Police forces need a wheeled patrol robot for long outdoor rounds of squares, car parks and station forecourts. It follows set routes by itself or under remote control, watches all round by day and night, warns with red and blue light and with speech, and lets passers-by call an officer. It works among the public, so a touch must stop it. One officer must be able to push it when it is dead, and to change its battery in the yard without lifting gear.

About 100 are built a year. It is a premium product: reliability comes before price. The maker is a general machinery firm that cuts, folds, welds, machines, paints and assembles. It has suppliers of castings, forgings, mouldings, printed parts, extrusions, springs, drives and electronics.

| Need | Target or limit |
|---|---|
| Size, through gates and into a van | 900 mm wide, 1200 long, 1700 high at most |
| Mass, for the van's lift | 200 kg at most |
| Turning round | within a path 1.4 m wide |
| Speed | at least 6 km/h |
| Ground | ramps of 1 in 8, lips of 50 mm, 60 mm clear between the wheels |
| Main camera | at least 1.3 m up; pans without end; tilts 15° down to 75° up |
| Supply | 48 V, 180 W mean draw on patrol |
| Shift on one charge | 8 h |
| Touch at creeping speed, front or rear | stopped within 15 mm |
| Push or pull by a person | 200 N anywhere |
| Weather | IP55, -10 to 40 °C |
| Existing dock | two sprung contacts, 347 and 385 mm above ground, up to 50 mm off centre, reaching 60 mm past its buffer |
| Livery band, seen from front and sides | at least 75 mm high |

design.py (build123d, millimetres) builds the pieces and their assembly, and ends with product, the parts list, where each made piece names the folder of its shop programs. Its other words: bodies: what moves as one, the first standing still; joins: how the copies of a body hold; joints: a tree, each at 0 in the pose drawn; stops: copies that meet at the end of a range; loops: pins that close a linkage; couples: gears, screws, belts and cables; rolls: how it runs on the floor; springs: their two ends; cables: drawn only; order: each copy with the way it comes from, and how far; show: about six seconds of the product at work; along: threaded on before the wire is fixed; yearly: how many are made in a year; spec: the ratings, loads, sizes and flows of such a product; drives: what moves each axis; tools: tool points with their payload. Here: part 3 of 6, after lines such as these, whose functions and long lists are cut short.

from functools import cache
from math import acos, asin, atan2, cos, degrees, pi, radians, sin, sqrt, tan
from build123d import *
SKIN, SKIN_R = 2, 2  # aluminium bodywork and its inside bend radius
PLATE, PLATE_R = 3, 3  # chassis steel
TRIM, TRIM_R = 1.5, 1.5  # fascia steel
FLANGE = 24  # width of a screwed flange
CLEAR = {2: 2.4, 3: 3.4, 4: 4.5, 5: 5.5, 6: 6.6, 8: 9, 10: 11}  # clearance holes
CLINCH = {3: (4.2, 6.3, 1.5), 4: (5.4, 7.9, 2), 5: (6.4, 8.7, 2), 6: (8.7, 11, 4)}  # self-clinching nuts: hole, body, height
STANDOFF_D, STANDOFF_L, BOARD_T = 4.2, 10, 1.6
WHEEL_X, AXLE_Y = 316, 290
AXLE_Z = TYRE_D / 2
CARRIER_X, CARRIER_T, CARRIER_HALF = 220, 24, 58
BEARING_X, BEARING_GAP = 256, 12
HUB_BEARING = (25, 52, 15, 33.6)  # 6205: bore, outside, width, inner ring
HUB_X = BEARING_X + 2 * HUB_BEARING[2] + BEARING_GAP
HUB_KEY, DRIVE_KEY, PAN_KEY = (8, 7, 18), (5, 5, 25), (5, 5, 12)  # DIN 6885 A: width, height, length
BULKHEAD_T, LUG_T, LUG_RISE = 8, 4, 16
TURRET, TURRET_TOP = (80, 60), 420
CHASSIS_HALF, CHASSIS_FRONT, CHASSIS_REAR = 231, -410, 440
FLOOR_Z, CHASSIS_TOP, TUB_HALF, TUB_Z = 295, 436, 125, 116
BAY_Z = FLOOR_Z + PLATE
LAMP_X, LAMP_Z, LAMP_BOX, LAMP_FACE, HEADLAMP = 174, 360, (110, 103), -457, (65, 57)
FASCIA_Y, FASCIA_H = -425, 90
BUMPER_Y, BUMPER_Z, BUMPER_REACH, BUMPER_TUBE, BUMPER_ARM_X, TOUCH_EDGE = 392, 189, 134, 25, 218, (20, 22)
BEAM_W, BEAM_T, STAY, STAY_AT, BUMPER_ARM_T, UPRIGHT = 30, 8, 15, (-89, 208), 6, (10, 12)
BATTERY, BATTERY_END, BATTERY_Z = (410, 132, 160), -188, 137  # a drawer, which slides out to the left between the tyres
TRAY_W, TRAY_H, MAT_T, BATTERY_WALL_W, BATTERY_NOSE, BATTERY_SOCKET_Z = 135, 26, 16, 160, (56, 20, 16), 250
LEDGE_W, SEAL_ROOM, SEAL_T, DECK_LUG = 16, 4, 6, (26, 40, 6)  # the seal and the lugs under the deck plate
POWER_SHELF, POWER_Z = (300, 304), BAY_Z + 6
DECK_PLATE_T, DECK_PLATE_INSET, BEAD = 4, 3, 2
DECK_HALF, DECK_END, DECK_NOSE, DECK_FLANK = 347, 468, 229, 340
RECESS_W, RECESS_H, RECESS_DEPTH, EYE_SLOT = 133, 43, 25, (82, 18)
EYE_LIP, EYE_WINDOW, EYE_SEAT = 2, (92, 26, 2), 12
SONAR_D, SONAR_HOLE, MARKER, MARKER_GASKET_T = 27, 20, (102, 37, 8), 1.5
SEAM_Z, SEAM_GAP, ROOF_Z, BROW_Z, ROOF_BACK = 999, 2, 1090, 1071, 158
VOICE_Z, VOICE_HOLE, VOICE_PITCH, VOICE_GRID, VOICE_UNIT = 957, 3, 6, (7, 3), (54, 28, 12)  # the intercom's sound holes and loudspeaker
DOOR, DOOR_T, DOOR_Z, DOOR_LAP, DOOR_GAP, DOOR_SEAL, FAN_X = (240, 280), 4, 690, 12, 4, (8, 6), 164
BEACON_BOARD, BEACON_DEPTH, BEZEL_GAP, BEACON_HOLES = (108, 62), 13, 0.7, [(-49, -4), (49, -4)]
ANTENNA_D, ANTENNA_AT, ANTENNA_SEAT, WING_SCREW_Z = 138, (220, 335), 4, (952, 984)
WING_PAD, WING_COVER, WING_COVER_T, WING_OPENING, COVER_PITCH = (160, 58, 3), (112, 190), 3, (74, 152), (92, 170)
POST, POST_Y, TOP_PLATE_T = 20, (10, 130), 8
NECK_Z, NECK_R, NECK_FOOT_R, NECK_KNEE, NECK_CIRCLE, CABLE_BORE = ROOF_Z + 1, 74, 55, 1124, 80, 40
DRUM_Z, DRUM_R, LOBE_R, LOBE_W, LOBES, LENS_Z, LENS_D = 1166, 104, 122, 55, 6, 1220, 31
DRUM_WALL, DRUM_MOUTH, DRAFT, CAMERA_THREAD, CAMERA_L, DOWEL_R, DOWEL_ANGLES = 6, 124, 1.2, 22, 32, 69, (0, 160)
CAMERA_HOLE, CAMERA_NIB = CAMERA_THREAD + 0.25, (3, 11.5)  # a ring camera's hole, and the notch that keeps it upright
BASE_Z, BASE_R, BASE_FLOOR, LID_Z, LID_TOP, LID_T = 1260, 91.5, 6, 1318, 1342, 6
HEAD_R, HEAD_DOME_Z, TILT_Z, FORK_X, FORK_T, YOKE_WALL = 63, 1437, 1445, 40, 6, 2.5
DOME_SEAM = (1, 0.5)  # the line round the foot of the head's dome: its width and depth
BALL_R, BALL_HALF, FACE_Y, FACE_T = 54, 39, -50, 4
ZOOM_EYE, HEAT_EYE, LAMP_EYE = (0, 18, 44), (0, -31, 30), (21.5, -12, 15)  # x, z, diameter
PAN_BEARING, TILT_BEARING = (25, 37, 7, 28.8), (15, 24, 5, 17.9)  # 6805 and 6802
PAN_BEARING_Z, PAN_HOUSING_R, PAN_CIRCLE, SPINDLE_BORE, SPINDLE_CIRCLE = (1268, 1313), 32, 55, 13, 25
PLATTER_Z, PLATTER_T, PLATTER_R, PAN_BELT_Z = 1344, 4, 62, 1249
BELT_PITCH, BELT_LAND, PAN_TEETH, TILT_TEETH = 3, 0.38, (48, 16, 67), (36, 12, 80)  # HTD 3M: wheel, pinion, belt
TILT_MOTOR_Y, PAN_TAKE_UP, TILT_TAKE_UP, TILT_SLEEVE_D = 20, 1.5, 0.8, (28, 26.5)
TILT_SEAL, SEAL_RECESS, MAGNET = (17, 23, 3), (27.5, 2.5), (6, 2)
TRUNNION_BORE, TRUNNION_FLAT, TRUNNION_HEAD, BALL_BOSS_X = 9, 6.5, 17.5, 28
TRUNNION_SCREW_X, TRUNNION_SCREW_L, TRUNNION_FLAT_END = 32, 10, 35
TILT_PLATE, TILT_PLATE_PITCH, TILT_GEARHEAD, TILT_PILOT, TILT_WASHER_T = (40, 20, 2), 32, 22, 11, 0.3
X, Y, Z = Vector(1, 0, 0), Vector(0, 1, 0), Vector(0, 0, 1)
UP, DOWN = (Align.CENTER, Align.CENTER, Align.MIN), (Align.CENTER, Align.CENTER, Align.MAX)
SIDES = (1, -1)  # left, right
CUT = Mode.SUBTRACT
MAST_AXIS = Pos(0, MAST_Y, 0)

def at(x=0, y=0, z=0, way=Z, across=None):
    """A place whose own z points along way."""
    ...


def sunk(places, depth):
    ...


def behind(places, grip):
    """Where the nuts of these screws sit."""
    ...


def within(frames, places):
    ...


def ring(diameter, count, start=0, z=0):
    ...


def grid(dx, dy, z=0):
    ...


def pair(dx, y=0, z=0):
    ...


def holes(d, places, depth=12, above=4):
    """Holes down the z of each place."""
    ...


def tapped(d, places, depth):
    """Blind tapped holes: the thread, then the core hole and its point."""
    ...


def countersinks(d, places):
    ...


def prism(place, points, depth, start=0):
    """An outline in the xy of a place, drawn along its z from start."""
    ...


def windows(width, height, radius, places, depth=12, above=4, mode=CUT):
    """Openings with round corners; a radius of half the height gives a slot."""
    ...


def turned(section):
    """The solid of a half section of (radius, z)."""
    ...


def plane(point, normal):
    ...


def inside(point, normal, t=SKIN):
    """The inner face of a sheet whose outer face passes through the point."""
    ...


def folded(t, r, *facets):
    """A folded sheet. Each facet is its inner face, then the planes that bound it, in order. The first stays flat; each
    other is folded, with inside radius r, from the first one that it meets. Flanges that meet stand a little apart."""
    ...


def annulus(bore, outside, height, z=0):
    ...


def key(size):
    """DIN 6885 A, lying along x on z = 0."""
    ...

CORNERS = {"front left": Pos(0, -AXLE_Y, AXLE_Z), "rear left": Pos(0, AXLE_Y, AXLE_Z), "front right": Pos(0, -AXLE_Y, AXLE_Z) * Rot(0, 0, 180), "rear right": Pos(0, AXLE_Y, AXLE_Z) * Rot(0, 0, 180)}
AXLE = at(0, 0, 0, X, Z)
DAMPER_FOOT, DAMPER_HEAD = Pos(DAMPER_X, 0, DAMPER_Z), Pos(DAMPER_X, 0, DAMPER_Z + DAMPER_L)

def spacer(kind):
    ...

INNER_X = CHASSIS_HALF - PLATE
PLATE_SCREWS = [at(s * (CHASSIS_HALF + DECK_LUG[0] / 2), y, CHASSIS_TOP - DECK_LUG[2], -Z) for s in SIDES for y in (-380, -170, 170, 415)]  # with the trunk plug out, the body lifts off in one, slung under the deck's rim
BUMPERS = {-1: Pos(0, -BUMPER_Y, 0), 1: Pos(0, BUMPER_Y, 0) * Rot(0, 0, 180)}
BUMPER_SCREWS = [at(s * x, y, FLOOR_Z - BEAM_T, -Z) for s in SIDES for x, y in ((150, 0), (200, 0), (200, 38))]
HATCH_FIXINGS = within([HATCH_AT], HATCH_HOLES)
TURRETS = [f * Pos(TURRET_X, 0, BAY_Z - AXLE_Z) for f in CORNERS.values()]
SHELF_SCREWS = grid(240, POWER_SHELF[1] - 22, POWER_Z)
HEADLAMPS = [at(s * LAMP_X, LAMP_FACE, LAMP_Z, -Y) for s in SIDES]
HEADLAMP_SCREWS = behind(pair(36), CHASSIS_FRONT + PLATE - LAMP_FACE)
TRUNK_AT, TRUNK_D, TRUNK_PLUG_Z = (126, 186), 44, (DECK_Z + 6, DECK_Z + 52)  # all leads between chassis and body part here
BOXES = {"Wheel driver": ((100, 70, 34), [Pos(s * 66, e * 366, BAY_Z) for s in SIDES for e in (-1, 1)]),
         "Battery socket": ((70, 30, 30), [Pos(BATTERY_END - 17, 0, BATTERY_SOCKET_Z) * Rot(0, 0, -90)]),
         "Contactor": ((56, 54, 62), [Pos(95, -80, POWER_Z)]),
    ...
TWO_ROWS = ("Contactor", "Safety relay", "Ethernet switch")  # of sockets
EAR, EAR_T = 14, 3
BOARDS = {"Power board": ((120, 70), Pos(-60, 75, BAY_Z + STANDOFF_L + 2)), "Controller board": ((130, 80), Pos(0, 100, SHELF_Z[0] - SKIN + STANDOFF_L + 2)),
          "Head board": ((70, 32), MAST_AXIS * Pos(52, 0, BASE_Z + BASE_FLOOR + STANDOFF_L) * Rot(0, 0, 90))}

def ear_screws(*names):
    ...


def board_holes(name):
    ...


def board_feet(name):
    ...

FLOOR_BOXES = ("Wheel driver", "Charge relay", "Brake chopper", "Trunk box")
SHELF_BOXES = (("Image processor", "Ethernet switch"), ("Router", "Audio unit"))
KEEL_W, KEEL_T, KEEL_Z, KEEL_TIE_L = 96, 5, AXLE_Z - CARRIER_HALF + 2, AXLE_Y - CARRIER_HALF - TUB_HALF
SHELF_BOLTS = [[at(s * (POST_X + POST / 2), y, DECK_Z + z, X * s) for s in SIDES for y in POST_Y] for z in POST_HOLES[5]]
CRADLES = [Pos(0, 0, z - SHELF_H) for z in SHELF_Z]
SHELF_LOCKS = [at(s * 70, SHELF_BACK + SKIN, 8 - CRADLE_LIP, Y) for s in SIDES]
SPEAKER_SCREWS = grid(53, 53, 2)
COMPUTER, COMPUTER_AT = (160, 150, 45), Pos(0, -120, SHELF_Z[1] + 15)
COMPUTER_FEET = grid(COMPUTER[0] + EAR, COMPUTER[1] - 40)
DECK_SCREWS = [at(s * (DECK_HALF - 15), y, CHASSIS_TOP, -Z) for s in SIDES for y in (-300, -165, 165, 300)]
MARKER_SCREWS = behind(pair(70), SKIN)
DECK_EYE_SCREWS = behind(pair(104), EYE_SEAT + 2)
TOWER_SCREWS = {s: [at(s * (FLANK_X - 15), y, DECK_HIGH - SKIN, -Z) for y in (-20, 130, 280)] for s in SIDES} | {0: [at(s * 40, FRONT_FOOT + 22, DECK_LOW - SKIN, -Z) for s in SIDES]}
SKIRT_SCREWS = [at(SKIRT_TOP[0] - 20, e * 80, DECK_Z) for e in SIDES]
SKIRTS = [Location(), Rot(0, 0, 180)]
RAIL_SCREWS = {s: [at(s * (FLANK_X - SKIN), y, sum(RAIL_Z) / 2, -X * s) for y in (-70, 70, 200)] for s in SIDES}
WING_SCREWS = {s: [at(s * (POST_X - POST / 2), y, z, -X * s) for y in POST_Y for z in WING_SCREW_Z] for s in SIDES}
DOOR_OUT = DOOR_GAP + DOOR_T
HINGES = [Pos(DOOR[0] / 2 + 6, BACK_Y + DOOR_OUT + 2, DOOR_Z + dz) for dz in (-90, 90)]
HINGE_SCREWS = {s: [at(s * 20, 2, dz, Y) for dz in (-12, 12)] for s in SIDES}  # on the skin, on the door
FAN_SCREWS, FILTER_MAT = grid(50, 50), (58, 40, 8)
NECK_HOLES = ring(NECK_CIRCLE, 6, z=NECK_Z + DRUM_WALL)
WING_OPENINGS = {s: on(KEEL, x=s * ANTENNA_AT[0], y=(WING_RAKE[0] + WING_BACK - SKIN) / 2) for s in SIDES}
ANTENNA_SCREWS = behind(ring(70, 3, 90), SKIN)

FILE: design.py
# ---------------------------------------------------------------- Mast; its pieces stand about their own z axis, at their true height

DOWELS = [Rot(0, 0, a) * Pos(DOWEL_R, 0, BASE_Z) for a in DOWEL_ANGLES]
NECK_SHIM_D = NECK_CIRCLE + 14


def make_neck_shim():
    with BuildPart() as shim:  # the screws clamp through it, and it limits the gasket's squeeze to a sixth
        add(annulus(CABLE_BORE, NECK_SHIM_D, NECK_Z - ROOF_Z, ROOF_Z))
        holes(CLEAR[6], NECK_HOLES)
    return shim.part


def make_neck_gasket():
    with BuildPart() as gasket:
        add(annulus(NECK_SHIM_D + 1, 2 * NECK_FOOT_R - 2, 1.2, ROOF_Z))
    return gasket.part


DRUM_PARTING, LEAN = BASE_Z - 10, tan(radians(DRAFT))
LENSES = [Rot(0, 0, 360 * k / LOBES) * at(0, (DRUM_PARTING - LENS_Z) * LEAN - LOBE_R, LENS_Z, (0, -1, -LEAN)) for k in range(LOBES)]
LENS_NOTCH = Pos(0, CAMERA_NIB[1])
BOWL_SCREWS = ring(2 * DOWEL_R, 4, 45, BASE_Z + BASE_FLOOR)  # under the lid; they free the whole head


def belt_centres(wheel, pinion, belt):
    """The distance between two pulleys that a belt of so many teeth gives."""
    big, small = (n * BELT_PITCH / 2 / pi for n in (wheel, pinion))
    b = belt * BELT_PITCH - pi * (big + small)
    return (b + sqrt(b * b - 8 * (big - small) ** 2)) / 4


PAN_MOTOR = at(0, belt_centres(*PAN_TEETH), BASE_Z + BASE_FLOOR + PLATE, -Z)
PAN_MOTOR_SCREWS, PAN_MOTOR_HOLE = ring(22, 4, 45, PLATE), 32
MOTOR_PLATE_SCREWS = pair(42, PAN_MOTOR.position.Y, PAN_MOTOR.position.Z)


def drum_body(wall=0):
    """The neck and the six-lobed drum as cast, or the room so far within them. 
    The pattern shop rounds the inside corners to R 2"""
    foot, top, parting = DRUM_Z + wall, BASE_Z - 1.5 * wall, DRUM_PARTING - wall
    r, neck, tip, root = DRUM_R - wall, NECK_R - wall, LOBE_W / 2 - 0.7 * wall, LOBE_W / 2 + 13 - 1.1 * wall
    with BuildPart() as body:
        with BuildSketch(Plane.XY.offset(parting)) as lobes:
            with PolarLocations(0, LOBES):
                Polygon((-root, -92), (-tip, wall - LOBE_R), (tip, wall - LOBE_R), (root, -92), (20, -75), (-20, -75), align=None)
            fillet([v for v in vertices() if Vector(v.X, v.Y).length > DRUM_R], 3)
        extrude(lobes.sketch, amount=top - parting, dir=Z, taper=DRAFT)
        extrude(lobes.sketch, amount=parting - foot, dir=-Z, taper=DRAFT)
        add(turned([(0, foot), (94, foot), (LOBE_R + 4, foot + 8), (LOBE_R + 4, parting - wall / 2), (94 - wall, top), (0, top)]), mode=Mode.INTERSECT)
        add(turned([(0, NECK_Z + wall), (NECK_FOOT_R - 0.6 * wall, NECK_Z + wall), (neck - (foot - NECK_KNEE) * LEAN, NECK_KNEE + wall / 3), (neck, foot), (82 - wall / 4, foot),
                    (r - (parting - foot - 12) * LEAN, foot + 12 - wall / 2), (r, parting), (84 - wall / 2, top), (0, top)]))
    return body.part


def make_camera_drum():
    with BuildPart() as drum:
        add(drum_body())
        add(drum_body(DRUM_WALL), mode=CUT)
        holes(DRUM_MOUTH, [Pos(0, 0, BASE_Z)], 2 * DRUM_WALL)
        holes(CABLE_BORE, [Pos(0, 0, NECK_Z + DRUM_WALL)])
        holes(CLEAR[6], NECK_HOLES, 9, 0)
        holes(5, DOWELS)
        holes(5, BOWL_SCREWS, BASE_FLOOR + 2 * DRUM_WALL)
        holes(CAMERA_HOLE, LENSES)
        holes(CAMERA_NIB[0], within(LENSES, [LENS_NOTCH]))
    return drum.part


FLOOR_TOP, LID_SEAT = BASE_Z + BASE_FLOOR, LID_TOP - LID_T
BOWL_SECTION = [(22, BASE_Z), (76, BASE_Z), (BASE_R, BASE_Z + 19), (BASE_R, LID_Z), (BASE_R - 4.5, LID_Z), (BASE_R - 5, LID_Z - 0.5), (BASE_R - 5, BASE_Z + 21), (74, FLOOR_TOP), (22.5, FLOOR_TOP), (22, FLOOR_TOP - 0.5)]
PAN_SCREWS = ring(PAN_CIRCLE, 4, 45)
BRACKET_SCREWS = [at(s * 47, 0, BASE_Z - TRIM, -Z) for s in SIDES]
HEAD_BOARD_FEET = within([MAST_AXIS.inverse()], sunk(board_feet("Head board"), STANDOFF_L))
BOWL_CABLE, BOWL_CABLE_HOLE, PAN_HOME = Pos(-38, -32, FLOOR_TOP), 18, Pos(0, -46, LID_TOP)


def make_pan_bowl():
    with BuildPart() as bowl:
        add(turned(BOWL_SECTION))
        holes(CLEAR[5], BOWL_SCREWS)
        holes(5.1, DOWELS, 0, BASE_FLOOR)
        holes(CLEAR[4], sunk(PAN_SCREWS, -FLOOR_TOP))
        holes(PAN_MOTOR_HOLE, [PAN_MOTOR], 0, 10)
        holes(4, MOTOR_PLATE_SCREWS)
        holes(4, BRACKET_SCREWS, 8)
        holes(3, HEAD_BOARD_FEET, 7, 0)
        holes(BOWL_CABLE_HOLE, [BOWL_CABLE])
    return bowl.part


def make_pan_motor_plate():
    """Slides in its slots to tension the belt"""
    with BuildPart() as plate:
        with BuildSketch(Plane(PAN_MOTOR)):
            RectangleRounded(54, 30, 5)
            Circle(8.15, mode=CUT)
        extrude(amount=PLATE)
        holes(CLEAR[3], within([PAN_MOTOR], PAN_MOTOR_SCREWS))
        windows(CLEAR[4] + 2 * PAN_TAKE_UP, CLEAR[4], CLEAR[4] / 2, within(MOTOR_PLATE_SCREWS, [Rot(0, 0, 90)]))
    return plate.part


LID_RING_Z = LID_Z - 3.4
LID_GROOVE = [(BASE_R - 5.1, LID_RING_Z - 1), (BASE_R - 6.2, LID_RING_Z - 1), (BASE_R - 6.2, LID_RING_Z + 1), (BASE_R - 5.1, LID_RING_Z + 1)]  # for an O-ring 170 x 1.5
LID_SECTION = [(19, LID_SEAT), (68, LID_SEAT), (BASE_R - 8, LID_Z + 1.5), (BASE_R - 8, LID_Z - 6), (BASE_R - 5.6, LID_Z - 6), (BASE_R - 5.1, LID_Z - 5.5), *LID_GROOVE, (BASE_R - 5.1, LID_Z + 0.2), (BASE_R, LID_Z + 0.2), (BASE_R, LID_Z + 1), (70, LID_TOP), (19, LID_TOP)]


def make_pan_lid():
    with BuildPart() as lid:
        add(turned(LID_SECTION))
        holes(CLEAR[4], sunk(PAN_SCREWS, -LID_TOP))
        countersinks(4, sunk(PAN_SCREWS, -LID_TOP))
        holes(5, [PAN_HOME], 7)
    return lid.part


PAN_CLIP_Z, PAN_THREAD = PAN_BEARING_Z[1] + PAN_BEARING[2], 12
PAN_HOUSING_SECTION = [(16.5, FLOOR_TOP - 4), (21.5, FLOOR_TOP - 4), (21.97, FLOOR_TOP - 3.5), (21.97, FLOOR_TOP), (PAN_HOUSING_R, FLOOR_TOP), (PAN_HOUSING_R, LID_SEAT), (24, LID_SEAT), (23.5, LID_SEAT - 0.5), (23.5, LID_SEAT - 7.5), (19, LID_SEAT - 7.5), (18.5, LID_SEAT - 8),
                       (18.5, PAN_CLIP_Z + 1.85), (19.5, PAN_CLIP_Z + 1.85), (19.5, PAN_CLIP_Z), (18.5, PAN_CLIP_Z), (18.5, PAN_BEARING_Z[0]), (16.5, PAN_BEARING_Z[0])]
PAN_HOUSING_HOLES = [*sunk(PAN_SCREWS, -LID_SEAT), *behind(PAN_SCREWS, -FLOOR_TOP)]


def make_pan_housing():
    with BuildPart() as housing:
        add(turned(PAN_HOUSING_SECTION))
        tapped(4, PAN_HOUSING_HOLES, PAN_THREAD)
    return housing.part


SPINDLE_FOOT, PAN_WHEEL_Z = 1229, (1239, PAN_BEARING_Z[0] - 12)
SPINDLE_SECTION = [(SPINDLE_BORE / 2, SPINDLE_FOOT), (11.5, SPINDLE_FOOT), (12.5, SPINDLE_FOOT + 1), (12.5, PAN_WHEEL_Z[0]), (11.4, PAN_WHEEL_Z[0]), (11.4, PAN_WHEEL_Z[0] + 3), (12.5, PAN_WHEEL_Z[0] + 3), (12.5, PAN_CLIP_Z), (14.3, PAN_CLIP_Z), (14.3, PAN_CLIP_Z + 4),
                   (16.5, PAN_CLIP_Z + 4), (17.5, PAN_CLIP_Z + 6.5), (17.5, PLATTER_Z - 0.5), (17, PLATTER_Z), (SPINDLE_BORE / 2, PLATTER_Z)]
PAN_KEY_AT, SPINDLE_SCREWS = at(9.5, 0, PAN_BELT_Z, X, Z), ring(SPINDLE_CIRCLE, 4, 45, PLATTER_Z)


def make_pan_spindle():
    with BuildPart() as spindle:
        add(turned(SPINDLE_SECTION))
        add(key(PAN_KEY).moved(PAN_KEY_AT), mode=CUT)
        tapped(4, SPINDLE_SCREWS, PAN_THREAD - 2)
    return spindle.part


def make_pan_inner_spacer():
    return spacer("pan inner")


def make_pan_outer_spacer():
    return spacer("pan outer")


def make_pan_collar():
    return spacer("pan collar")


def pulley_radius(teeth):
    return teeth * BELT_PITCH / 2 / pi - BELT_LAND


def pulley(teeth, face, bore, flange, flat=0):
    """HTD 3M, centred on z = 0; a flat makes its bore a D."""
    r = pulley_radius(teeth)
    with BuildPart() as wheel:
        with BuildSketch():
            Circle(r)
            with PolarLocations(r - 0.3, teeth):
                Circle(0.95, mode=CUT)
        extrude(amount=face / 2, both=True)
        if flange:
            with Locations((0, 0, (face + flange) / 2), (0, 0, -(face + flange) / 2)):
                Cylinder(r + 1.8, flange)
        with BuildSketch():
            Circle(bore / 2)
            with Locations((-flat, 0)):
                Rectangle(bore, 2 * bore, mode=Mode.INTERSECT)
        extrude(amount=2 * face, both=True, mode=CUT)
    return wheel.part


def make_pan_wheel():
    with BuildPart() as wheel:
        add(pulley(PAN_TEETH[0], 10, 25.02, 1))
        add(annulus(25.02, 36, PAN_WHEEL_Z[1] - PAN_WHEEL_Z[0], PAN_WHEEL_Z[0] - PAN_BELT_Z))
        Box(14.8, PAN_KEY[0], 40, align=(Align.MIN, Align.CENTER, Align.CENTER), mode=CUT)
    return wheel.part


def make_pan_pinion():
    """Without flanges: the belt is looped over the wheel, which guides it, and then slid onto this."""
    return pulley(PAN_TEETH[1], 12, 6.04, 0, 0.5)


TILT_WHEEL_SCREW = at(TRUNNION_HEAD / 2 + 6, 0, 0, X)


def make_tilt_wheel():
    with BuildPart() as wheel:
        add(pulley(TILT_TEETH[0], 7, TRUNNION_HEAD + 0.03, 0))
        holes(3, [TILT_WHEEL_SCREW], 7)
    return wheel.part


def make_tilt_pinion():
    return pulley(TILT_TEETH[1], 6.2, 4.04, 0.4, 0.5)


def belt(teeth, width):
    """Its back and cords, round the wheel at the origin and the pinion along x."""
    span, (big, small) = belt_centres(*teeth), (pulley_radius(n) for n in teeth[:2])
    lean = asin((big - small) / span)
    with BuildPart() as band:
        with BuildSketch():
            for grow, mode in ((1.2, Mode.ADD), (0, CUT)):
                a, b = [(x + (r + grow) * sin(lean), (r + grow) * cos(lean)) for x, r in ((0, big), (span, small))]
                with BuildLine():
                    Line(a, b)
                    ThreePointArc(b, (span + small + grow, 0), (b[0], -b[1]))
                    Line((b[0], -b[1]), (a[0], -a[1]))
                    ThreePointArc((a[0], -a[1]), (-big - grow, 0), a)
                make_face(mode=mode)
        extrude(amount=width / 2, both=True)
    return band.part


def gearmotor(side, motor, head_d, head, pilot, shaft, screws, thread):
    """A stepper with its planetary gearhead, whose face lies on z = 0."""
    with BuildPart() as case:
        Cylinder(head_d / 2, head, align=DOWN)
        Cylinder(pilot / 2, 2, align=UP)
        with BuildSketch(Plane.XY.offset(-head)):
            Rectangle(side, side)
            chamfer(vertices(), side / 10)
        extrude(amount=-motor)
        holes(shaft + 0.1, [Location()], 10)
        holes(shaft + 4.2, [Pos(0, 0, -6)], 4, 0)
        holes(thread, [Pos(p.position.X, p.position.Y) for p in screws], 6, 0)
    return case.part


def gearmotor_shaft(d, length):
    with BuildPart() as shaft:
        add(turned([(0, -9.9), (d / 2 + 2, -9.9), (d / 2 + 2, -6.1), (d / 2, -6.1), (d / 2, length - 0.3), (d / 2 - 0.3, length), (0, length)]))
        with Locations((d / 2 - 0.5, 0, 4)):
            Box(1, d, length, align=(Align.MIN, Align.CENTER, Align.MIN), mode=CUT)
    return shaft.part


SLIP_RING_Z, SLIP_RING_SCREWS, SLIP_SHAFT = 1211.5, pair(33, z=2.5), (8, 12)


def make_slip_ring_bracket():
    web, foot = inside((0, 0, SLIP_RING_Z - TRIM), -Z, TRIM), {s: inside((s * 45, 0, BASE_Z - TRIM), -Z, TRIM) for s in SIDES}
    leg = {s: inside((s * 36, 0, 0), X * s, TRIM) for s in SIDES}
    near, far = (plane((0, e * 17, 0), Y) for e in SIDES)
    with BuildPart() as bracket:
        add(folded(TRIM, TRIM_R, (web, leg[1], near, leg[-1], far), *[(leg[s], web, near, foot[s], far) for s in SIDES], *[(foot[s], leg[s], near, plane((s * 54, 0, 0), X), far) for s in SIDES]))
        holes(22.5, [Pos(0, 0, SLIP_RING_Z)])
        holes(CLINCH[3][0], sunk(SLIP_RING_SCREWS, -SLIP_RING_Z))
        holes(CLEAR[4], BRACKET_SCREWS)
    return bracket.part


def make_slip_ring_stator():
    with BuildPart() as stator:
        add(turned([(0, -26), (11, -26), (11, 0), (22, 0), (22, 2.5), (4.05, 2.5), (4.05, -4), (6.1, -4), (6.1, -22), (0, -22)]))
        holes(CLEAR[3], SLIP_RING_SCREWS, 2.5)
    return stator.part


def make_slip_ring_rotor():
    with BuildPart() as rotor:
        add(stepped((12, -21.9, -4.1), (SLIP_SHAFT[0], -4.1, SLIP_SHAFT[1])))
    return rotor.part


def make_slip_ring_hose():
    """Turns the rotor from the spindle's bore, and lets the two stand a millimetre out of line"""
    return annulus(SLIP_SHAFT[0] - 0.3, SPINDLE_BORE + 0.3, 20, SLIP_SHAFT[1] - 7)


YOKE_Z = PLATTER_Z + PLATTER_T
YOKE_FEET, YOKE_FOOT = [Pos(x, y, YOKE_Z) for x, y in ((50.5, -24), (-50.5, -24), (-50.5, 24))], (4.8, 6)  # behind the side covers: the yoke comes off with its camera in it

def make_platter():
    with BuildPart() as platter:
        add(annulus(SPINDLE_BORE, 2 * PLATTER_R, PLATTER_T, PLATTER_Z))
        holes(CLEAR[4], SPINDLE_SCREWS, 0, PLATTER_T)
        holes(4, YOKE_FEET)
        holes(MAGNET[0] + 0.1, [PAN_HOME], 0, 8)  # for the magnet, which gives the home switch 90 mT across the gap
    return platter.part


TILT = Pos(0, 0, TILT_Z)
COVER_X, COVER_Z = FORK_X + FORK_T, YOKE_Z + 3
TILT_MOTOR_X = FORK_X + 1.5
TILT_MOTOR = at(TILT_MOTOR_X, TILT_MOTOR_Y, TILT_Z - sqrt(belt_centres(*TILT_TEETH) ** 2 - TILT_MOTOR_Y**2), X)
TILT_BELT_LEAN = degrees(atan2(TILT_MOTOR_Y, TILT_Z - TILT_MOTOR.position.Z))
TILT_MOTOR_HOLES, TILT_PLATE_HOLES, TILT_BELT_X = ring(17, 2, TILT_BELT_LEAN), pair(TILT_PLATE_PITCH), COVER_X + 4
ALONG_TILT_BELT = Rot(0, 0, 90 + TILT_BELT_LEAN)
TRUNNIONS = {s: TILT * at(0, 0, 0, X * s, -Y) for s in SIDES}
YOKE_COVER_SCREWS = [at(COVER_X + 2, y, z, X) for y, z in ((-31, 1385), (31, 1425), (-31, 1425))]
YOKE_COVERS = {1: Location(), -1: Rot(0, 0, 180)}
YOKE_INSERTS = within(YOKE_COVERS.values(), sunk(YOKE_COVER_SCREWS, 2)) + within([TILT_MOTOR], TILT_PLATE_HOLES)
TILT_HOME, YOKE_CABLE = at(-FORK_X, 0, TILT_Z - 25, X), at(-COVER_X, -8, YOKE_Z + 16, -X)


def head_body(wall=0):
    """The head's round, domed outside, or the room so far within it."""
    r = HEAD_R - wall
    with BuildPart() as body:
        with BuildSketch(Plane.XZ):
            with BuildLine():
                Polyline((0, HEAD_DOME_Z + r), (0, COVER_Z + wall), (r, COVER_Z + wall), (r, HEAD_DOME_Z))
                RadiusArc((r, HEAD_DOME_Z), (0, HEAD_DOME_Z + r), -r)
            make_face()
            with Locations((HEAD_R, HEAD_DOME_Z)):
                Rectangle(2 * DOME_SEAM[1], DOME_SEAM[0], mode=CUT)
        revolve(axis=Axis.Z)
    return body.part


def camera_sweep(grow=0):
    """The room that the camera takes from 20 down to 90 up."""
    r, dip = BALL_R + 2 + grow, radians(20)
    with BuildPart() as room:
        with BuildSketch():
            with BuildLine():
                RadiusArc((0, r), (r * cos(dip), r * sin(dip)), r)
                Polyline((r * cos(dip), r * sin(dip)), (r + 13.5, -27), (r + 13.5, -80), (0, -80), (0, r))
            make_face()
        revolve(axis=Axis.Y)
        with Locations((0, 0, -grow)):
            Box(200, 200, 80, align=UP)
        Box(2 * (FORK_X + grow), 200, 200, mode=Mode.INTERSECT)
    return room.part.moved(TILT)


def make_yoke():
    with BuildPart() as hollow:  # for the tilt motor
        with Locations((0, 0, YOKE_Z)):
            Cylinder(HEAD_R - YOKE_WALL, HEAD_DOME_Z - YOKE_Z, align=UP)
            Box(2 * FORK_X, 200, 200, align=UP, mode=Mode.INTERSECT)
        add(camera_sweep(YOKE_WALL), mode=CUT)
    with BuildPart() as yoke:
        add(head_body())
        with Locations(*pair(2 * COVER_X + 40, z=COVER_Z)):
            Box(40, 200, 200, align=UP, mode=CUT)
        add(turned([(0, LID_TOP + 1), (HEAD_R + 3, LID_TOP + 1), (HEAD_R + 3, YOKE_Z), (HEAD_R + 0.5, COVER_Z), (0, COVER_Z)]))
        with Locations(*YOKE_FEET):
            Cylinder(*YOKE_FOOT, align=UP)
        add([camera_sweep(), hollow.part], mode=CUT)
        holes(2 * PLATTER_R + 0.6, [Pos(0, 0, YOKE_Z)], 6, 0)
        windows(54, 26, 6, [at(s * COVER_X, 0, TILT_Z - 48, X * s) for s in SIDES], YOKE_WALL, 0)
        holes(CLEAR[4], YOKE_FEET, 0, YOKE_FOOT[1])
        holes(TILT_SLEEVE_D[0] + 0.4, sunk(TRUNNIONS.values(), -COVER_X), TILT_BEARING[2], 0)
        holes(TILT_SLEEVE_D[1] + 0.4, sunk(TRUNNIONS.values(), -COVER_X), FORK_T, 0)
        with Locations(*within([TILT_MOTOR], TILT_PLATE_HOLES)):
            Cylinder(5, 6.5, align=DOWN)
        windows(TILT_PLATE[0] + 0.6, TILT_PLATE[1] + 0.4, 2, [TILT_MOTOR * Pos(0, -0.2)], 0, FORK_T)  # the belt pulls the motor's plate against this pocket's upper wall
        windows(TILT_GEARHEAD + 0.6 + 2 * TILT_TAKE_UP, TILT_GEARHEAD + 0.6, (TILT_GEARHEAD + 0.6) / 2, [TILT_MOTOR * ALONG_TILT_BELT], 7, 0.5)
        holes(4, YOKE_INSERTS, 5, 0)
        holes(5.4, [TILT_HOME], FORK_T, 0)
        holes(9, [YOKE_CABLE], FORK_T + 1, 0)
    return yoke.part


def make_tilt_motor_plate():
    """The motor slides in its slots to tension the belt, and is clamped steel to steel"""
    with BuildPart() as plate:
        with BuildSketch():
            RectangleRounded(*TILT_PLATE[:2], 3)
        extrude(amount=TILT_PLATE[2])
        holes(CLEAR[3], TILT_PLATE_HOLES)
        for d, places in ((TILT_PILOT + 0.2, [Location()]), (2.2, TILT_MOTOR_HOLES)):
            windows(d + 2 * TILT_TAKE_UP, d, d / 2, within(places, [ALONG_TILT_BELT]))
    return plate.part


def make_yoke_cover():
    with BuildPart() as cover:
        add(head_body())
        add(head_body(2), mode=CUT)
        with Locations(*YOKE_COVER_SCREWS):
            Cylinder(5, 40)
        add(head_body(), mode=Mode.INTERSECT)
        with Locations((COVER_X, 0, COVER_Z + 0.3)):
            Box(40, 200, 200, align=(Align.MIN, Align.CENTER, Align.MIN), mode=Mode.INTERSECT)
        holes(CLEAR[3], YOKE_COVER_SCREWS, 3, 0)
        holes(6.2, YOKE_COVER_SCREWS, 0, 20)
        windows(4 * YOKE_FOOT[0], 2 * YOKE_FOOT[0] + 0.4, YOKE_FOOT[0] + 0.2, [Rot(0, 0, 180) * p * Pos(YOKE_FOOT[0] - 0.2, 0) for p in YOKE_FEET[1:]], 0, YOKE_FOOT[1])  # round the yoke's feet
    return cover.part


def trunnion_section(head):
    end, pin, seat = BALL_BOSS_X + 0.5, TILT_BEARING[0] / 2 - 0.015, TILT_BEARING[0] / 2 + 0.005  # f7 in the shell, k5 in the bearing
    return [(TRUNNION_BORE / 2, end), (pin - 0.5, end), (pin, end + 0.5), (pin, FORK_X), (seat, FORK_X + 0.5), (seat, COVER_X), (TRUNNION_HEAD / 2, COVER_X), (TRUNNION_HEAD / 2, COVER_X + head - 0.4), (TRUNNION_HEAD / 2 - 0.4, COVER_X + head),
            (TRUNNION_BORE / 2 + 0.5, COVER_X + head), (TRUNNION_BORE / 2, COVER_X + head - 0.5)]


DRIVE_TRUNNION_SECTION, IDLE_TRUNNION_SECTION = trunnion_section(7.5), trunnion_section(2)


def trunnion(section):
    with BuildPart() as pin:
        add(turned(section))
        with Locations((TRUNNION_FLAT, 0, TRUNNION_FLAT_END)):
            Box(5, 20, 20, align=(Align.MIN, Align.CENTER, Align.MAX), mode=CUT)
    return pin.part


def make_drive_trunnion():
    return trunnion(DRIVE_TRUNNION_SECTION)


def make_idle_trunnion():
    return trunnion(IDLE_TRUNNION_SECTION)


TILT_SEAT = TILT_BEARING[1] / 2 + 0.015  # F7
SLEEVE_RIB = (21, 0.5)
SLEEVE_NOSE = TILT_SEAL[2] + SLEEVE_RIB[1]
TILT_SLEEVE_SECTION = [(TILT_SEAL[1] / 2 + 0.3, -SLEEVE_NOSE), (TILT_SLEEVE_D[1] / 2, -SLEEVE_NOSE), (TILT_SLEEVE_D[1] / 2, 0), (TILT_SLEEVE_D[0] / 2, 0), (TILT_SLEEVE_D[0] / 2, TILT_BEARING[2]), (TILT_SEAT + 0.3, TILT_BEARING[2]),
                       (TILT_SEAT, TILT_BEARING[2] - 0.3), (TILT_SEAT, 0), (SLEEVE_RIB[0] / 2, 0), (SLEEVE_RIB[0] / 2, -SLEEVE_RIB[1]), (TILT_SEAL[1] / 2, -SLEEVE_RIB[1]), (TILT_SEAL[1] / 2, 0.3 - SLEEVE_NOSE)]


def make_tilt_sleeve():
    with BuildPart() as seat:  # the seat of a bearing and its seal; the two are bonded into the yoke on one mandrel
        add(turned(TILT_SLEEVE_SECTION))
    return seat.part


TILT_SPACER_X = BALL_HALF - SEAL_RECESS[1] + 0.05
TILT_SPACER_BORE, TILT_SPACER_L = 15.25, COVER_X - TILT_BEARING[2] - TILT_SPACER_X
TILT_SPACER_SECTION = [(TILT_SPACER_BORE / 2, 0), (TILT_SEAL[0] / 2, 0), (TILT_SEAL[0] / 2, TILT_SPACER_L - 0.6), (TILT_SEAL[0] / 2 - 0.25, TILT_SPACER_L), (TILT_SPACER_BORE / 2, TILT_SPACER_L)]


def make_tilt_spacer():
    with BuildPart() as spacer_ring:  # between the camera and a bearing's inner ring; the seal's lip runs on it
        add(turned(TILT_SPACER_SECTION))
    return spacer_ring.part


FACE = at(0, FACE_Y, 0, -Y)
FACE_PITCH, FACE_BOSS, BOSS_BLOCK, FACE_THREAD, BALL_WALL = (66, 70), 4.5, 24, 7, 3
FACE_SCREWS, BOSS_BLOCKS = grid(*FACE_PITCH, -2), grid(*(pitch + BOSS_BLOCK - 2 * FACE_BOSS for pitch in FACE_PITCH))  # each boss fills its corner
ZOOM_AT, HEAT_AT = Pos(*ZOOM_EYE[:2]), Pos(*HEAT_EYE[:2])
LAMP_EYES, LIGHT_EYE = pair(2 * LAMP_EYE[0], LAMP_EYE[1]), (0, -10, 3)
MODULE_SEAT, ZOOM_SCREWS, HEAT_SCREWS = 10, behind(pair(53), 2), behind(pair(38), 2)
MODULE_SCREWS = [*within(sunk([ZOOM_AT], MODULE_SEAT), ZOOM_SCREWS), *within(sunk([HEAT_AT], MODULE_SEAT), HEAT_SCREWS)]
SHELL_THREADS = within([FACE], sunk(FACE_SCREWS, FACE_T - 2))
HUB_PAD_R, GATE_FLAT = SEAL_RECESS[0] / 2 + BALL_WALL, 0.3  # the casting's gate is ground off on a small flat at the back
TRUNNION_SEATS = [at(s * (BALL_HALF - SEAL_RECESS[1]), 0, 0, X * s) for s in SIDES]
TRUNNION_THREADS = [at(s * TRUNNION_SCREW_X, -HUB_PAD_R, 0, -Y) for s in SIDES]  # reached through the shell's mouth
HOME_MAGNET = at(-BALL_HALF, 0, TILT_HOME.position.Z - TILT_Z, -X)


def ball(wall):
    r = BALL_R - wall
    with BuildPart() as body:
        with BuildSketch():
            with BuildLine():
                Polyline((r, 0), (r, FACE_Y + FACE_T), (0, FACE_Y + FACE_T), (0, r))
                RadiusArc((0, r), (r, 0), r)
            make_face()
        revolve(axis=Axis.Y)
        Box(2 * (BALL_HALF - wall), 2 * (BALL_R - GATE_FLAT), 200, mode=Mode.INTERSECT)
    return body.part


def ball_hollow():
    """The room in the shell. Bosses and hub pads run out to the rear, so that the core draws"""
    inner = ball(BALL_WALL)
    with BuildPart() as room:
        add(inner)
        windows(BOSS_BLOCK, BOSS_BLOCK, FACE_BOSS, within([FACE], BOSS_BLOCKS), 2 * BALL_R, 0)
        for s in SIDES:
            with BuildSketch(Plane.YZ.offset(s * BALL_BOSS_X)):
                SlotCenterPoint((BALL_R, 0), (0, 0), 2 * HUB_PAD_R)
            extrude(amount=s * (BALL_HALF - BALL_BOSS_X), mode=CUT)
        fillet([e for e in edges() if (e @ 0.5).Y > FACE_Y + FACE_T + 1 and inner.shell().distance_to(e @ 0.5) < 0.01], 1)
    return room.part


def seal_recess(side):
    with BuildPart() as recess:
        with BuildSketch(Plane(at(side * BALL_HALF, 0, 0, X * side, Z))):
            Circle(SEAL_RECESS[0] / 2)
        extrude(amount=-SEAL_RECESS[1])
        fillet(edges().filter_by(GeomType.CIRCLE).sort_by_distance((0, 0, 0))[0], 0.6)
    return recess.part


def make_camera_shell():
    """About the tilt axis. With the face it sheds the cameras' 5 W at 13 K over the air, and the lamps' too at 18 K.
    Both trunnions' seats are reamed in line, H7, and a set screw bears on each one's flat."""
    with BuildPart() as shell:
        add(ball(0))
        add([ball_hollow(), seal_recess(1), seal_recess(-1)], mode=CUT)
        holes(TILT_BEARING[0], TRUNNION_SEATS, BALL_HALF - BALL_BOSS_X, 0)
        holes(4, TRUNNION_THREADS, HUB_PAD_R, 1)
        holes(MAGNET[0] + 0.2, [HOME_MAGNET], MAGNET[1])
        tapped(3, SHELL_THREADS, FACE_THREAD)
    return shell.part


PLINTH, WINDOW_SEAT, FACE_CHAMFER = BALL_WALL + 1, 2, 1.2


def make_camera_face():
    """Both cameras are screwed flat onto its back, with heat-conducting paste."""
    with BuildPart() as face:
        with BuildSketch():
            Circle(BALL_R)
            Rectangle(2 * BALL_HALF, 200, mode=Mode.INTERSECT)
        extrude(amount=-FACE_T)
        chamfer(face.edges().group_by(Axis.Z)[-1], FACE_CHAMFER)
        with BuildSketch(Plane.XY.offset(-FACE_T)):
            Circle(BALL_R - PLINTH)
            Rectangle(2 * (BALL_HALF - PLINTH), 200, mode=Mode.INTERSECT)
            with Locations(*BOSS_BLOCKS):
                RectangleRounded(BOSS_BLOCK + 2, BOSS_BLOCK + 2, FACE_BOSS + 1, mode=CUT)
        extrude(amount=FACE_T - MODULE_SEAT)
        for place, d in ((ZOOM_AT, ZOOM_EYE[2]), (HEAT_AT, HEAT_EYE[2])):
            holes(d + 0.4, [place], WINDOW_SEAT)
            holes(d - 4, [place])
        holes(LAMP_EYE[2] + 0.25, LAMP_EYES)
        holes(LIGHT_EYE[2], [Pos(*LIGHT_EYE[:2])], WINDOW_SEAT)  # the daylight sensor's place
        holes(CLEAR[3], FACE_SCREWS, 2, 0)
        holes(6, FACE_SCREWS, 0, 2)
        tapped(3, sunk(MODULE_SCREWS, 2), FACE_THREAD)
    return face.part


# ---------------------------------------------------------------- Boards and bought units


def bare_board(size, places):
    with BuildPart() as board:
        Box(*size, BOARD_T, align=UP)
        holes(3.2, places)
    return board.part


def make_power_board():
    return bare_board(BOARDS["Power board"][0], board_holes("Power board"))


def make_controller_board():
    return bare_board(BOARDS["Controller board"][0], board_holes("Controller board"))


def make_head_board():
    return bare_board(BOARDS["Head board"][0], board_holes("Head board"))


def make_beacon_board():
    return bare_board(BEACON_BOARD, [Pos(x, y) for x, y in BEACON_HOLES])


SOCKET_PITCH = 18


def sockets(size, rows=1):
    count = size[0] // SOCKET_PITCH
    return [Pos(SOCKET_PITCH * (k - (count - 1) / 2), s * (size[1] - SOCKET_PITCH) / 2, size[2] - 5) for s in SIDES[:rows] for k in range(count)]


def eared_box(size, feet, fins=0, rows=1):
    """An electronic unit with mounting ears, and rows of keyed sockets on top."""
    length, width, height = size
    with BuildPart() as box:
        Box(length + 2 * EAR, width, EAR_T, align=UP)
        Box(length, width, height, align=UP)
        holes(CLEAR[4], feet)
        with Locations(*sockets(size, rows)):
            Box(14, 11, 10, align=UP, mode=CUT)
        if fins:
            with Locations(*[Pos(length * ((k + 1) / (fins + 1) - 0.5), -SOCKET_PITCH, height) for k in range(fins)]):
                Box(length / (fins + 1) * 0.6, width, 0.4 * height, mode=CUT)
    return box.part


def unit(name, fins=0):
    size = BOXES[name][0]
    return eared_box(size, pair(size[0] + EAR), fins, 1 + (name in TWO_ROWS))


TRUNK_THREAD = 14
TRUNK_LEADS = [at(x, -BOXES["Trunk box"][0][1] / 2, z, -Y) for z in (76, 92, 108) for x in (-18, 0, 18)]


def make_trunk_box():
    """The chassis' leads end in it, and its socket stands up through the deck plate."""
    length, width, height = BOXES["Trunk box"][0]
    with BuildPart() as box:
        Box(length + 2 * EAR, width, EAR_T, align=UP)
        Box(length, width, height, align=UP)
        Cylinder(TRUNK_D / 2, TRUNK_PLUG_Z[0] - BAY_Z + TRUNK_THREAD, align=UP)
        holes(CLEAR[4], pair(length + EAR))
        holes(10, TRUNK_LEADS, 5)
    return box.part


def make_trunk_plug():
    with BuildPart() as plug:
        add(stepped((TRUNK_D + 6, 0, TRUNK_THREAD + 6), (TRUNK_D - 4, TRUNK_THREAD + 6, TRUNK_PLUG_Z[1] - TRUNK_PLUG_Z[0])))
        holes(TRUNK_D, [Location()], 0, TRUNK_THREAD)
    return plug.part


def make_battery_socket():
    """The pack plugs itself onto the nose as it slides home."""
    (_, width, height), _ = BOXES["Battery socket"]
    tip = BATTERY_END + BATTERY_NOSE[2] - BOXES["Battery socket"][1][0].position.X
    with BuildPart() as block:
        add(unit("Battery socket"))
        windows(*BATTERY_NOSE[:2], 4, [at(0, tip, height / 2, Y)], tip - width / 2, 0, Mode.ADD)
        chamfer(block.edges().group_by(Axis.Y)[-1], 2.5)
    return block.part


def make_battery():
    length, _, height = BATTERY
    grips = [Pos(0, 0, height), at(length / 2, 0, height / 2, X, Z)]
    mouth = at(-length / 2, 0, BATTERY_SOCKET_Z + BOXES["Battery socket"][0][2] / 2 - BATTERY_Z, -X)
    with BuildPart() as pack:
        Box(*BATTERY, align=UP)
        fillet(pack.edges(), 4)
        windows(110, 68, 10, grips, 40)
        with Locations(*grips):
            Box(110, 18, 10, align=DOWN)
        windows(BATTERY_NOSE[0] + 0.4, BATTERY_NOSE[1] + 0.4, 4, [mouth], BATTERY_NOSE[2])
    return pack.part


def make_headlamp():
    depth = CHASSIS_FRONT - LAMP_FACE
    with BuildPart() as lamp:
        with BuildSketch():
            RectangleRounded(*HEADLAMP, 3)
        extrude(amount=9)
        chamfer(lamp.edges().group_by(Axis.Z)[-1], 1.5)
        with BuildSketch():
            RectangleRounded(HEADLAMP[0] - 5, HEADLAMP[1] - 5, 3)
        extrude(amount=-depth)
        holes(8, [Pos(0, 0, 9)], 1)
        holes(5, HEADLAMP_SCREWS, 15, 0)
    return lamp.part


def make_marker_lamp():
    seat = 0.8 * MARKER_GASKET_T
    with BuildPart() as lamp:
        with BuildSketch(Plane.XY.offset(seat)):
            SlotOverall(*MARKER[:2])
        extrude(amount=MARKER[2] - seat)
        fillet(lamp.edges().group_by(Axis.Z)[-1], 4)
        holes(4, MARKER_SCREWS, 8.5, 0)
    return lamp.part


def make_marker_gasket():
    with BuildPart() as gasket:
        with BuildSketch():
            SlotOverall(*MARKER[:2])
        extrude(amount=MARKER_GASKET_T)
        holes(16, [Location()])
        holes(CLEAR[4], MARKER_SCREWS)
    return gasket.part


def stepped(*steps):
    """A round unit from (diameter, from z, to z), in rising order."""
    with BuildPart() as part:
        add(turned([(0, steps[0][1]), *[(d / 2, z) for d, low, high in steps for z in (low, high)], (0, steps[-1][2])]))
    return part.part


def make_depth_camera():
    with BuildPart() as camera:
        windows(*EYE_SLOT, EYE_SLOT[1] / 2, [Pos(0, 0, -EYE_SEAT)], 0, EYE_SEAT - EYE_LIP - EYE_WINDOW[2] - 0.5, Mode.ADD)
        windows(116, 24, 3, [Pos(0, 0, -EYE_SEAT)], 2, 0, Mode.ADD)
        windows(90, 24, 3, [Pos(0, 0, -EYE_SEAT)], 16, 0, Mode.ADD)
        holes(CLEAR[3], DECK_EYE_SCREWS, 2, 0)
    return camera.part


def camera_module(side, depth, lens, screws):
    """Its ears lie on z = 0, and its lens looks along z."""
    with BuildPart() as module:
        Box(side, side, depth, align=DOWN)
        Box(2 * screws[0].position.X + 7, 8, 2, align=DOWN)
        Cylinder(lens[0] / 2, lens[1], align=UP)
        holes(CLEAR[3], screws, 2, 0)
    return module.part


def make_ring_camera():
    with BuildPart() as camera:
        add(stepped((CAMERA_THREAD, -CAMERA_L, 0), (LENS_D, 0, 1.5)))
        with Locations(LENS_NOTCH):
            Cylinder(CAMERA_NIB[0] / 2 - 0.05, 3, align=DOWN)
    return camera.part


def make_lidar():
    with BuildPart() as lidar:
        add(turned([(0, 0), (51.6, 0), (51.6, 18), (50, 19), (50, 57), (51.6, 58), (51.6, 69), (49, 72), (0, 72)]))
        holes(6, [at(0, 0, 0, -Z)], 9, 0)
        with Locations(*pair(88.9)):
            Cylinder(2, 3, align=DOWN)
    return lidar.part


def make_antenna():
    with BuildPart() as antenna:
        with BuildSketch(Plane.XZ):
            with BuildLine():
                Polyline((0, 26), (0, ANTENNA_SEAT), (ANTENNA_D / 2 - 1, ANTENNA_SEAT), (ANTENNA_D / 2, 5), (ANTENNA_D / 2, 8), (ANTENNA_D / 2 - 6, 9))
                RadiusArc((ANTENNA_D / 2 - 6, 9), (0, 26), -126)
            make_face()
        revolve(axis=Axis.Z)
        with Locations((0, 0, ANTENNA_SEAT)):
            Cylinder(6, ANTENNA_SEAT + 14, align=DOWN)
        holes(4, ANTENNA_SCREWS, SKIN + ANTENNA_SEAT + 8, 0)
    return antenna.part


def make_antenna_gasket():
    with BuildPart() as gasket:
        add(annulus(14, ANTENNA_D - 2, 1.2 * ANTENNA_SEAT))
        holes(CLEAR[4], ANTENNA_SCREWS)
    return gasket.part


def make_intercom_speaker():
    with BuildPart() as speaker:
        windows(*VOICE_UNIT[:2], 6, [Location()], VOICE_UNIT[2], 0, Mode.ADD)
        windows(VOICE_UNIT[0] - 10, VOICE_UNIT[1] - 10, 3, [Location()], 2)
    return speaker.part


def make_speaker():
    with BuildPart() as speaker:
        with BuildSketch():
            RectangleRounded(66, 66, 6)
        extrude(amount=2)
        add(turned([(0, 0), (30, 0), (30, 4), (20, 18), (23, 18), (23, 33), (0, 33)]))
        add(turned([(0, 0), (27, 0), (8, 13), (0, 11)]), mode=CUT)
        holes(CLEAR[4], SPEAKER_SCREWS)
    return speaker.part


def make_fan():
    with BuildPart() as fan:
        with BuildSketch(Plane.XY.offset(-SKIN)):
            RectangleRounded(60, 60, 4)
            Circle(28, mode=CUT)
            Circle(13)
            with PolarLocations(20, 7):
                Rectangle(18, 7)
        extrude(amount=-25)
        with BuildSketch(Plane.XY.offset(-SKIN - 25)):  # finger guard
            RectangleRounded(60, 60, 4)
            with GridLocations(0, 7, 1, 7):
                SlotOverall(50, 5, mode=CUT)
        extrude(amount=-1.5)
        holes(CLEAR[4], FAN_SCREWS, 30)
    return fan.part


def make_fan_hood():
    """Open only downward; one fan blows in through its mat and the other out"""
    with BuildPart() as hood:
        with BuildSketch():
            RectangleRounded(62, 66, 4)
        extrude(amount=18)
        with Locations((0, -2, 0)):
            Box(58, 66, 16, align=UP, mode=CUT)
        with Locations(*FAN_SCREWS):
            Cylinder(5, 16, align=UP)
        with Locations(*pair(24, z=FILTER_MAT[2])):  # ribs hold the mat on the skin's slots
            Box(2, 56, 16 - FILTER_MAT[2], align=UP)
        holes(4, FAN_SCREWS, 0, 10)
    return hood.part


def make_filter_mat():
    with BuildPart() as mat:
        Box(*FILTER_MAT, align=UP)
    return mat.part


def make_air_sensor():
    with BuildPart() as sensor:
        Box(22, 22, 20, align=UP)
        Cylinder(6, 12, align=DOWN)
    return sensor.part


def make_isolator():
    with BuildPart() as switch:
        add(stepped((22, -40, 0), (40, 0, 5), (26, 5, 10)))
        with Locations((0, 0, 10)):
            Box(8, 34, 8, align=UP)
    return switch.part


HINGE_STOP = 110


def make_hinge_leaf():
    """The fixed half of a stop hinge, about its pin."""
    with BuildPart() as leaf:
        with Locations((4.5, -DOOR_OUT / 2, 0)):
            Box(23, DOOR_OUT + 4, 44, align=(Align.MIN, Align.CENTER, Align.CENTER))
        with Locations((0, 0, 16), (0, 0, -16)):
            Cylinder(4, 12)
            Box(6, 4, 12, align=(Align.MIN, Align.CENTER, Align.CENTER))
        Cylinder(2, 44)
        add(prism(Rot(0, 0, 180 - HINGE_STOP), [(4.5, -2), (9, -2), (6, -8), (3, -6)], 16, -8))
        holes(CLEAR[4], HINGE_SCREWS[1], DOOR_OUT + 5)
    return leaf.part


def make_hinge_flap():
    with BuildPart() as flap:
        with Locations((-4.5, 0, 0)):
            Box(23, 4, 44, align=(Align.MAX, Align.CENTER, Align.CENTER))
        Box(6, 4, 19.6, align=(Align.MAX, Align.CENTER, Align.CENTER))
        Cylinder(4, 19.6)
        Cylinder(2.04, 20, mode=CUT)
        holes(CLEAR[4], HINGE_SCREWS[-1], 5)
    return flap.part


def make_lock_barrel():
    with BuildPart() as barrel:
        with BuildSketch():
            Circle(9.5)
            Rectangle(20, 16, mode=Mode.INTERSECT)
        extrude(amount=-16)
        Cylinder(11.5, 3, align=UP)
        holes(12.1, [Location()], 17)
    return barrel.part


LOCK_SCREW = at(0, 0, -19, -Z)


def make_lock_plug():
    with BuildPart() as plug:
        add(stepped((14, -17, -16.1), (12, -16.1, 3.1), (14, 3.1, 4)))
        with Locations((0, 0, -17)):
            Box(7, 7, 1.9, align=DOWN)
        with Locations((0, 0, 4)):
            Box(8, 1.6, 6, align=DOWN, mode=CUT)
        holes(4, [LOCK_SCREW], 9.1)
    return plug.part


def make_lock_cam():
    catch = -DOOR_OUT - SKIN - 0.1
    with BuildPart() as cam:
        add(prism(at(0, 8, 0, -Y, X), [(-8, -19), (17, -19), (21.5, catch - 2), (33, catch - 2), (33, catch), (20.2, catch), (15.7, -17), (-8, -17)], 16))
        Box(7.1, 7.1, 40, mode=CUT)
        for s in SIDES:  # ramps that draw the door onto its gasket
            add(prism(at(20, 0, 0, X, Y), [(s * 2, catch), (s * 8, catch), (s * 8, catch - 1.6)], 14), mode=CUT)
    return cam.part


# ---------------------------------------------------------------- Where every copy stands

BARS = [b * Pos(0, -BUMPER_REACH, BUMPER_Z) for b in BUMPERS.values()]
HUB_BEARINGS = [Pos(0, 0, z) for z in (BEARING_X, HUB_X - HUB_BEARING[2])]
HEAD_PINS = [at(*(f * DAMPER_HEAD).position, -Y * f.position.Y) * Pos(0, 0, -TURRET[1] / 2) for f in CORNERS.values()]  # heads towards the tub, where there is room to draw them
FOOT_PINS = [at(*(f * DAMPER_FOOT).position, Y * f.position.Y) * Pos(0, 0, -15) for f in CORNERS.values()]  # heads away from the tub
PAN_BEARINGS = [Pos(0, 0, z) for z in PAN_BEARING_Z]
TILT_BEARINGS = sunk(TRUNNIONS.values(), TILT_BEARING[2] - COVER_X)
BALL = MAST_AXIS * TILT
HAND = {1: "left", -1: "right"}


def on_axles(places=(Location(),)):
    return within([f * AXLE for f in CORNERS.values()], places)


def wing_covers(out):
    return [WING_OPENINGS[s] * Pos(0, 0, out) * Rot(0, 90 - 90 * s, 0) for s in SIDES]


def nearest(places, x):
    return [p for p in places if abs(p.position.X - x) < FLANGE]


# Self-clinching nuts, by the sheet that takes them and their thread
FLOOR_NUTS = {4: behind(ear_screws(*FLOOR_BOXES), EAR_T + PLATE), 6: behind(SHELF_SCREWS, POWER_Z - FLOOR_Z) + behind(within(BUMPERS.values(), BUMPER_SCREWS), BEAM_T + PLATE)}
CLINCHED = {
    ("Battery wall-1", 4): behind(ear_screws("Battery socket"), EAR_T + PLATE),
    **{(f"{end} floor-1", d): [p for p in FLOOR_NUTS[d] if p.position.Y * e > 0] for end, e in (("Front", -1), ("Rear", 1)) for d in FLOOR_NUTS},
    ("Deck plate-1", 6): behind(PLATE_SCREWS, DECK_LUG[2] + DECK_PLATE_T),
    ("Slip ring bracket-1", 3): behind(within([MAST_AXIS * Pos(0, 0, SLIP_RING_Z)], SLIP_RING_SCREWS), 2.5 + TRIM),
    **{(f"Skirt-{k + 1}", 4): behind(within([f], SKIRT_SCREWS), DECK_PLATE_T + SKIN) for k, f in enumerate(SKIRTS)},
    **{(f"Shelf cradle-{k + 1}", 5): behind(bolts, POST + SKIN) for k, bolts in enumerate(SHELF_BOLTS)},
    **{(f"Shelf cradle-{k + 1}", 4): behind(within([cradle], SHELF_LOCKS), 2 * SKIN) for k, cradle in enumerate(CRADLES)},
    ("Lidar shelf-1", 4): behind(ear_screws(*SHELF_BOXES[0]), EAR_T + SKIN),
    ("Radio shelf-1", 4): behind(ear_screws(*SHELF_BOXES[1]), EAR_T + SKIN) + behind(within([COMPUTER_AT], COMPUTER_FEET), 15 + SKIN),
    **{(f"Deck side {HAND[s]}-1", 5): behind(nearest(DECK_SCREWS, s * DECK_HALF), DECK_PLATE_T + SKIN) for s in SIDES},
    **{(f"Side skin {HAND[s]}-1", 5): behind(TOWER_SCREWS[s], 2 * SKIN) for s in SIDES},
    ("Front skin-1", 5): behind(TOWER_SCREWS[0], 2 * SKIN),
    ("Rear skin-1", 4): behind(within(HINGES, HINGE_SCREWS[1]), 4 + DOOR_OUT + SKIN),
    ("Door-1", 4): behind(within(HINGES, HINGE_SCREWS[-1]), 4 + DOOR_T),
    **{(f"Rail wall-{k + 1}", 5): behind(RAIL_SCREWS[s], 2 * SKIN) for k, s in enumerate(SIDES)},
    **{(f"Wing wall {HAND[s]}-1", 6): behind(WING_SCREWS[s], POST + 2 * SKIN + WING_PAD[2]) for s in SIDES},
}

AT = {
    # Chassis
    "Tub bottom": [Pos(0, 0, TUB_Z)],
    "Front floor": [Location()],
    "Rear floor": [Location()],
    "Chassis side left": [Location()],
    "Chassis side right": [Location()],
    "Battery tray": [at((BATTERY_END + INNER_X) / 2, 0, BATTERY_Z - SKIN, -Z)],
    "Battery wall": [Location()],
    "Hatch standoff": sunk(HATCH_FIXINGS, PLATE),
    "Bulkhead": [Pos(0, e * AXLE_Y + s * (CARRIER_HALF - BULKHEAD_T / 2), AXLE_Z) for e in (-1, 1) for s in SIDES],
    "Keel": [Pos(0, e * AXLE_Y, KEEL_Z) for e in (-1, 1)],
    "Keel tie": [Pos(0, e * (TUB_HALF + KEEL_TIE_L / 2), KEEL_Z) for e in (-1, 1)],
    "Seal ledge": [Location()],
    "Deck lug": PLATE_SCREWS,
    "Chassis gasket": [Location()],
    "Damper turret": TURRETS,
    "Turret lid": sunk(TURRETS, BAY_Z - TURRET_TOP),

    "Lamp box": HEADLAMPS,
    "Fascia": [at(0, FASCIA_Y, LAMP_Z, -Y)],
    "Headlamp": HEADLAMPS,
    "Headlamp screw": within(HEADLAMPS, HEADLAMP_SCREWS),
    "Bumper beam": list(BUMPERS.values()),
    "Bumper arm": within(BUMPERS.values(), pair(2 * BUMPER_ARM_X)),
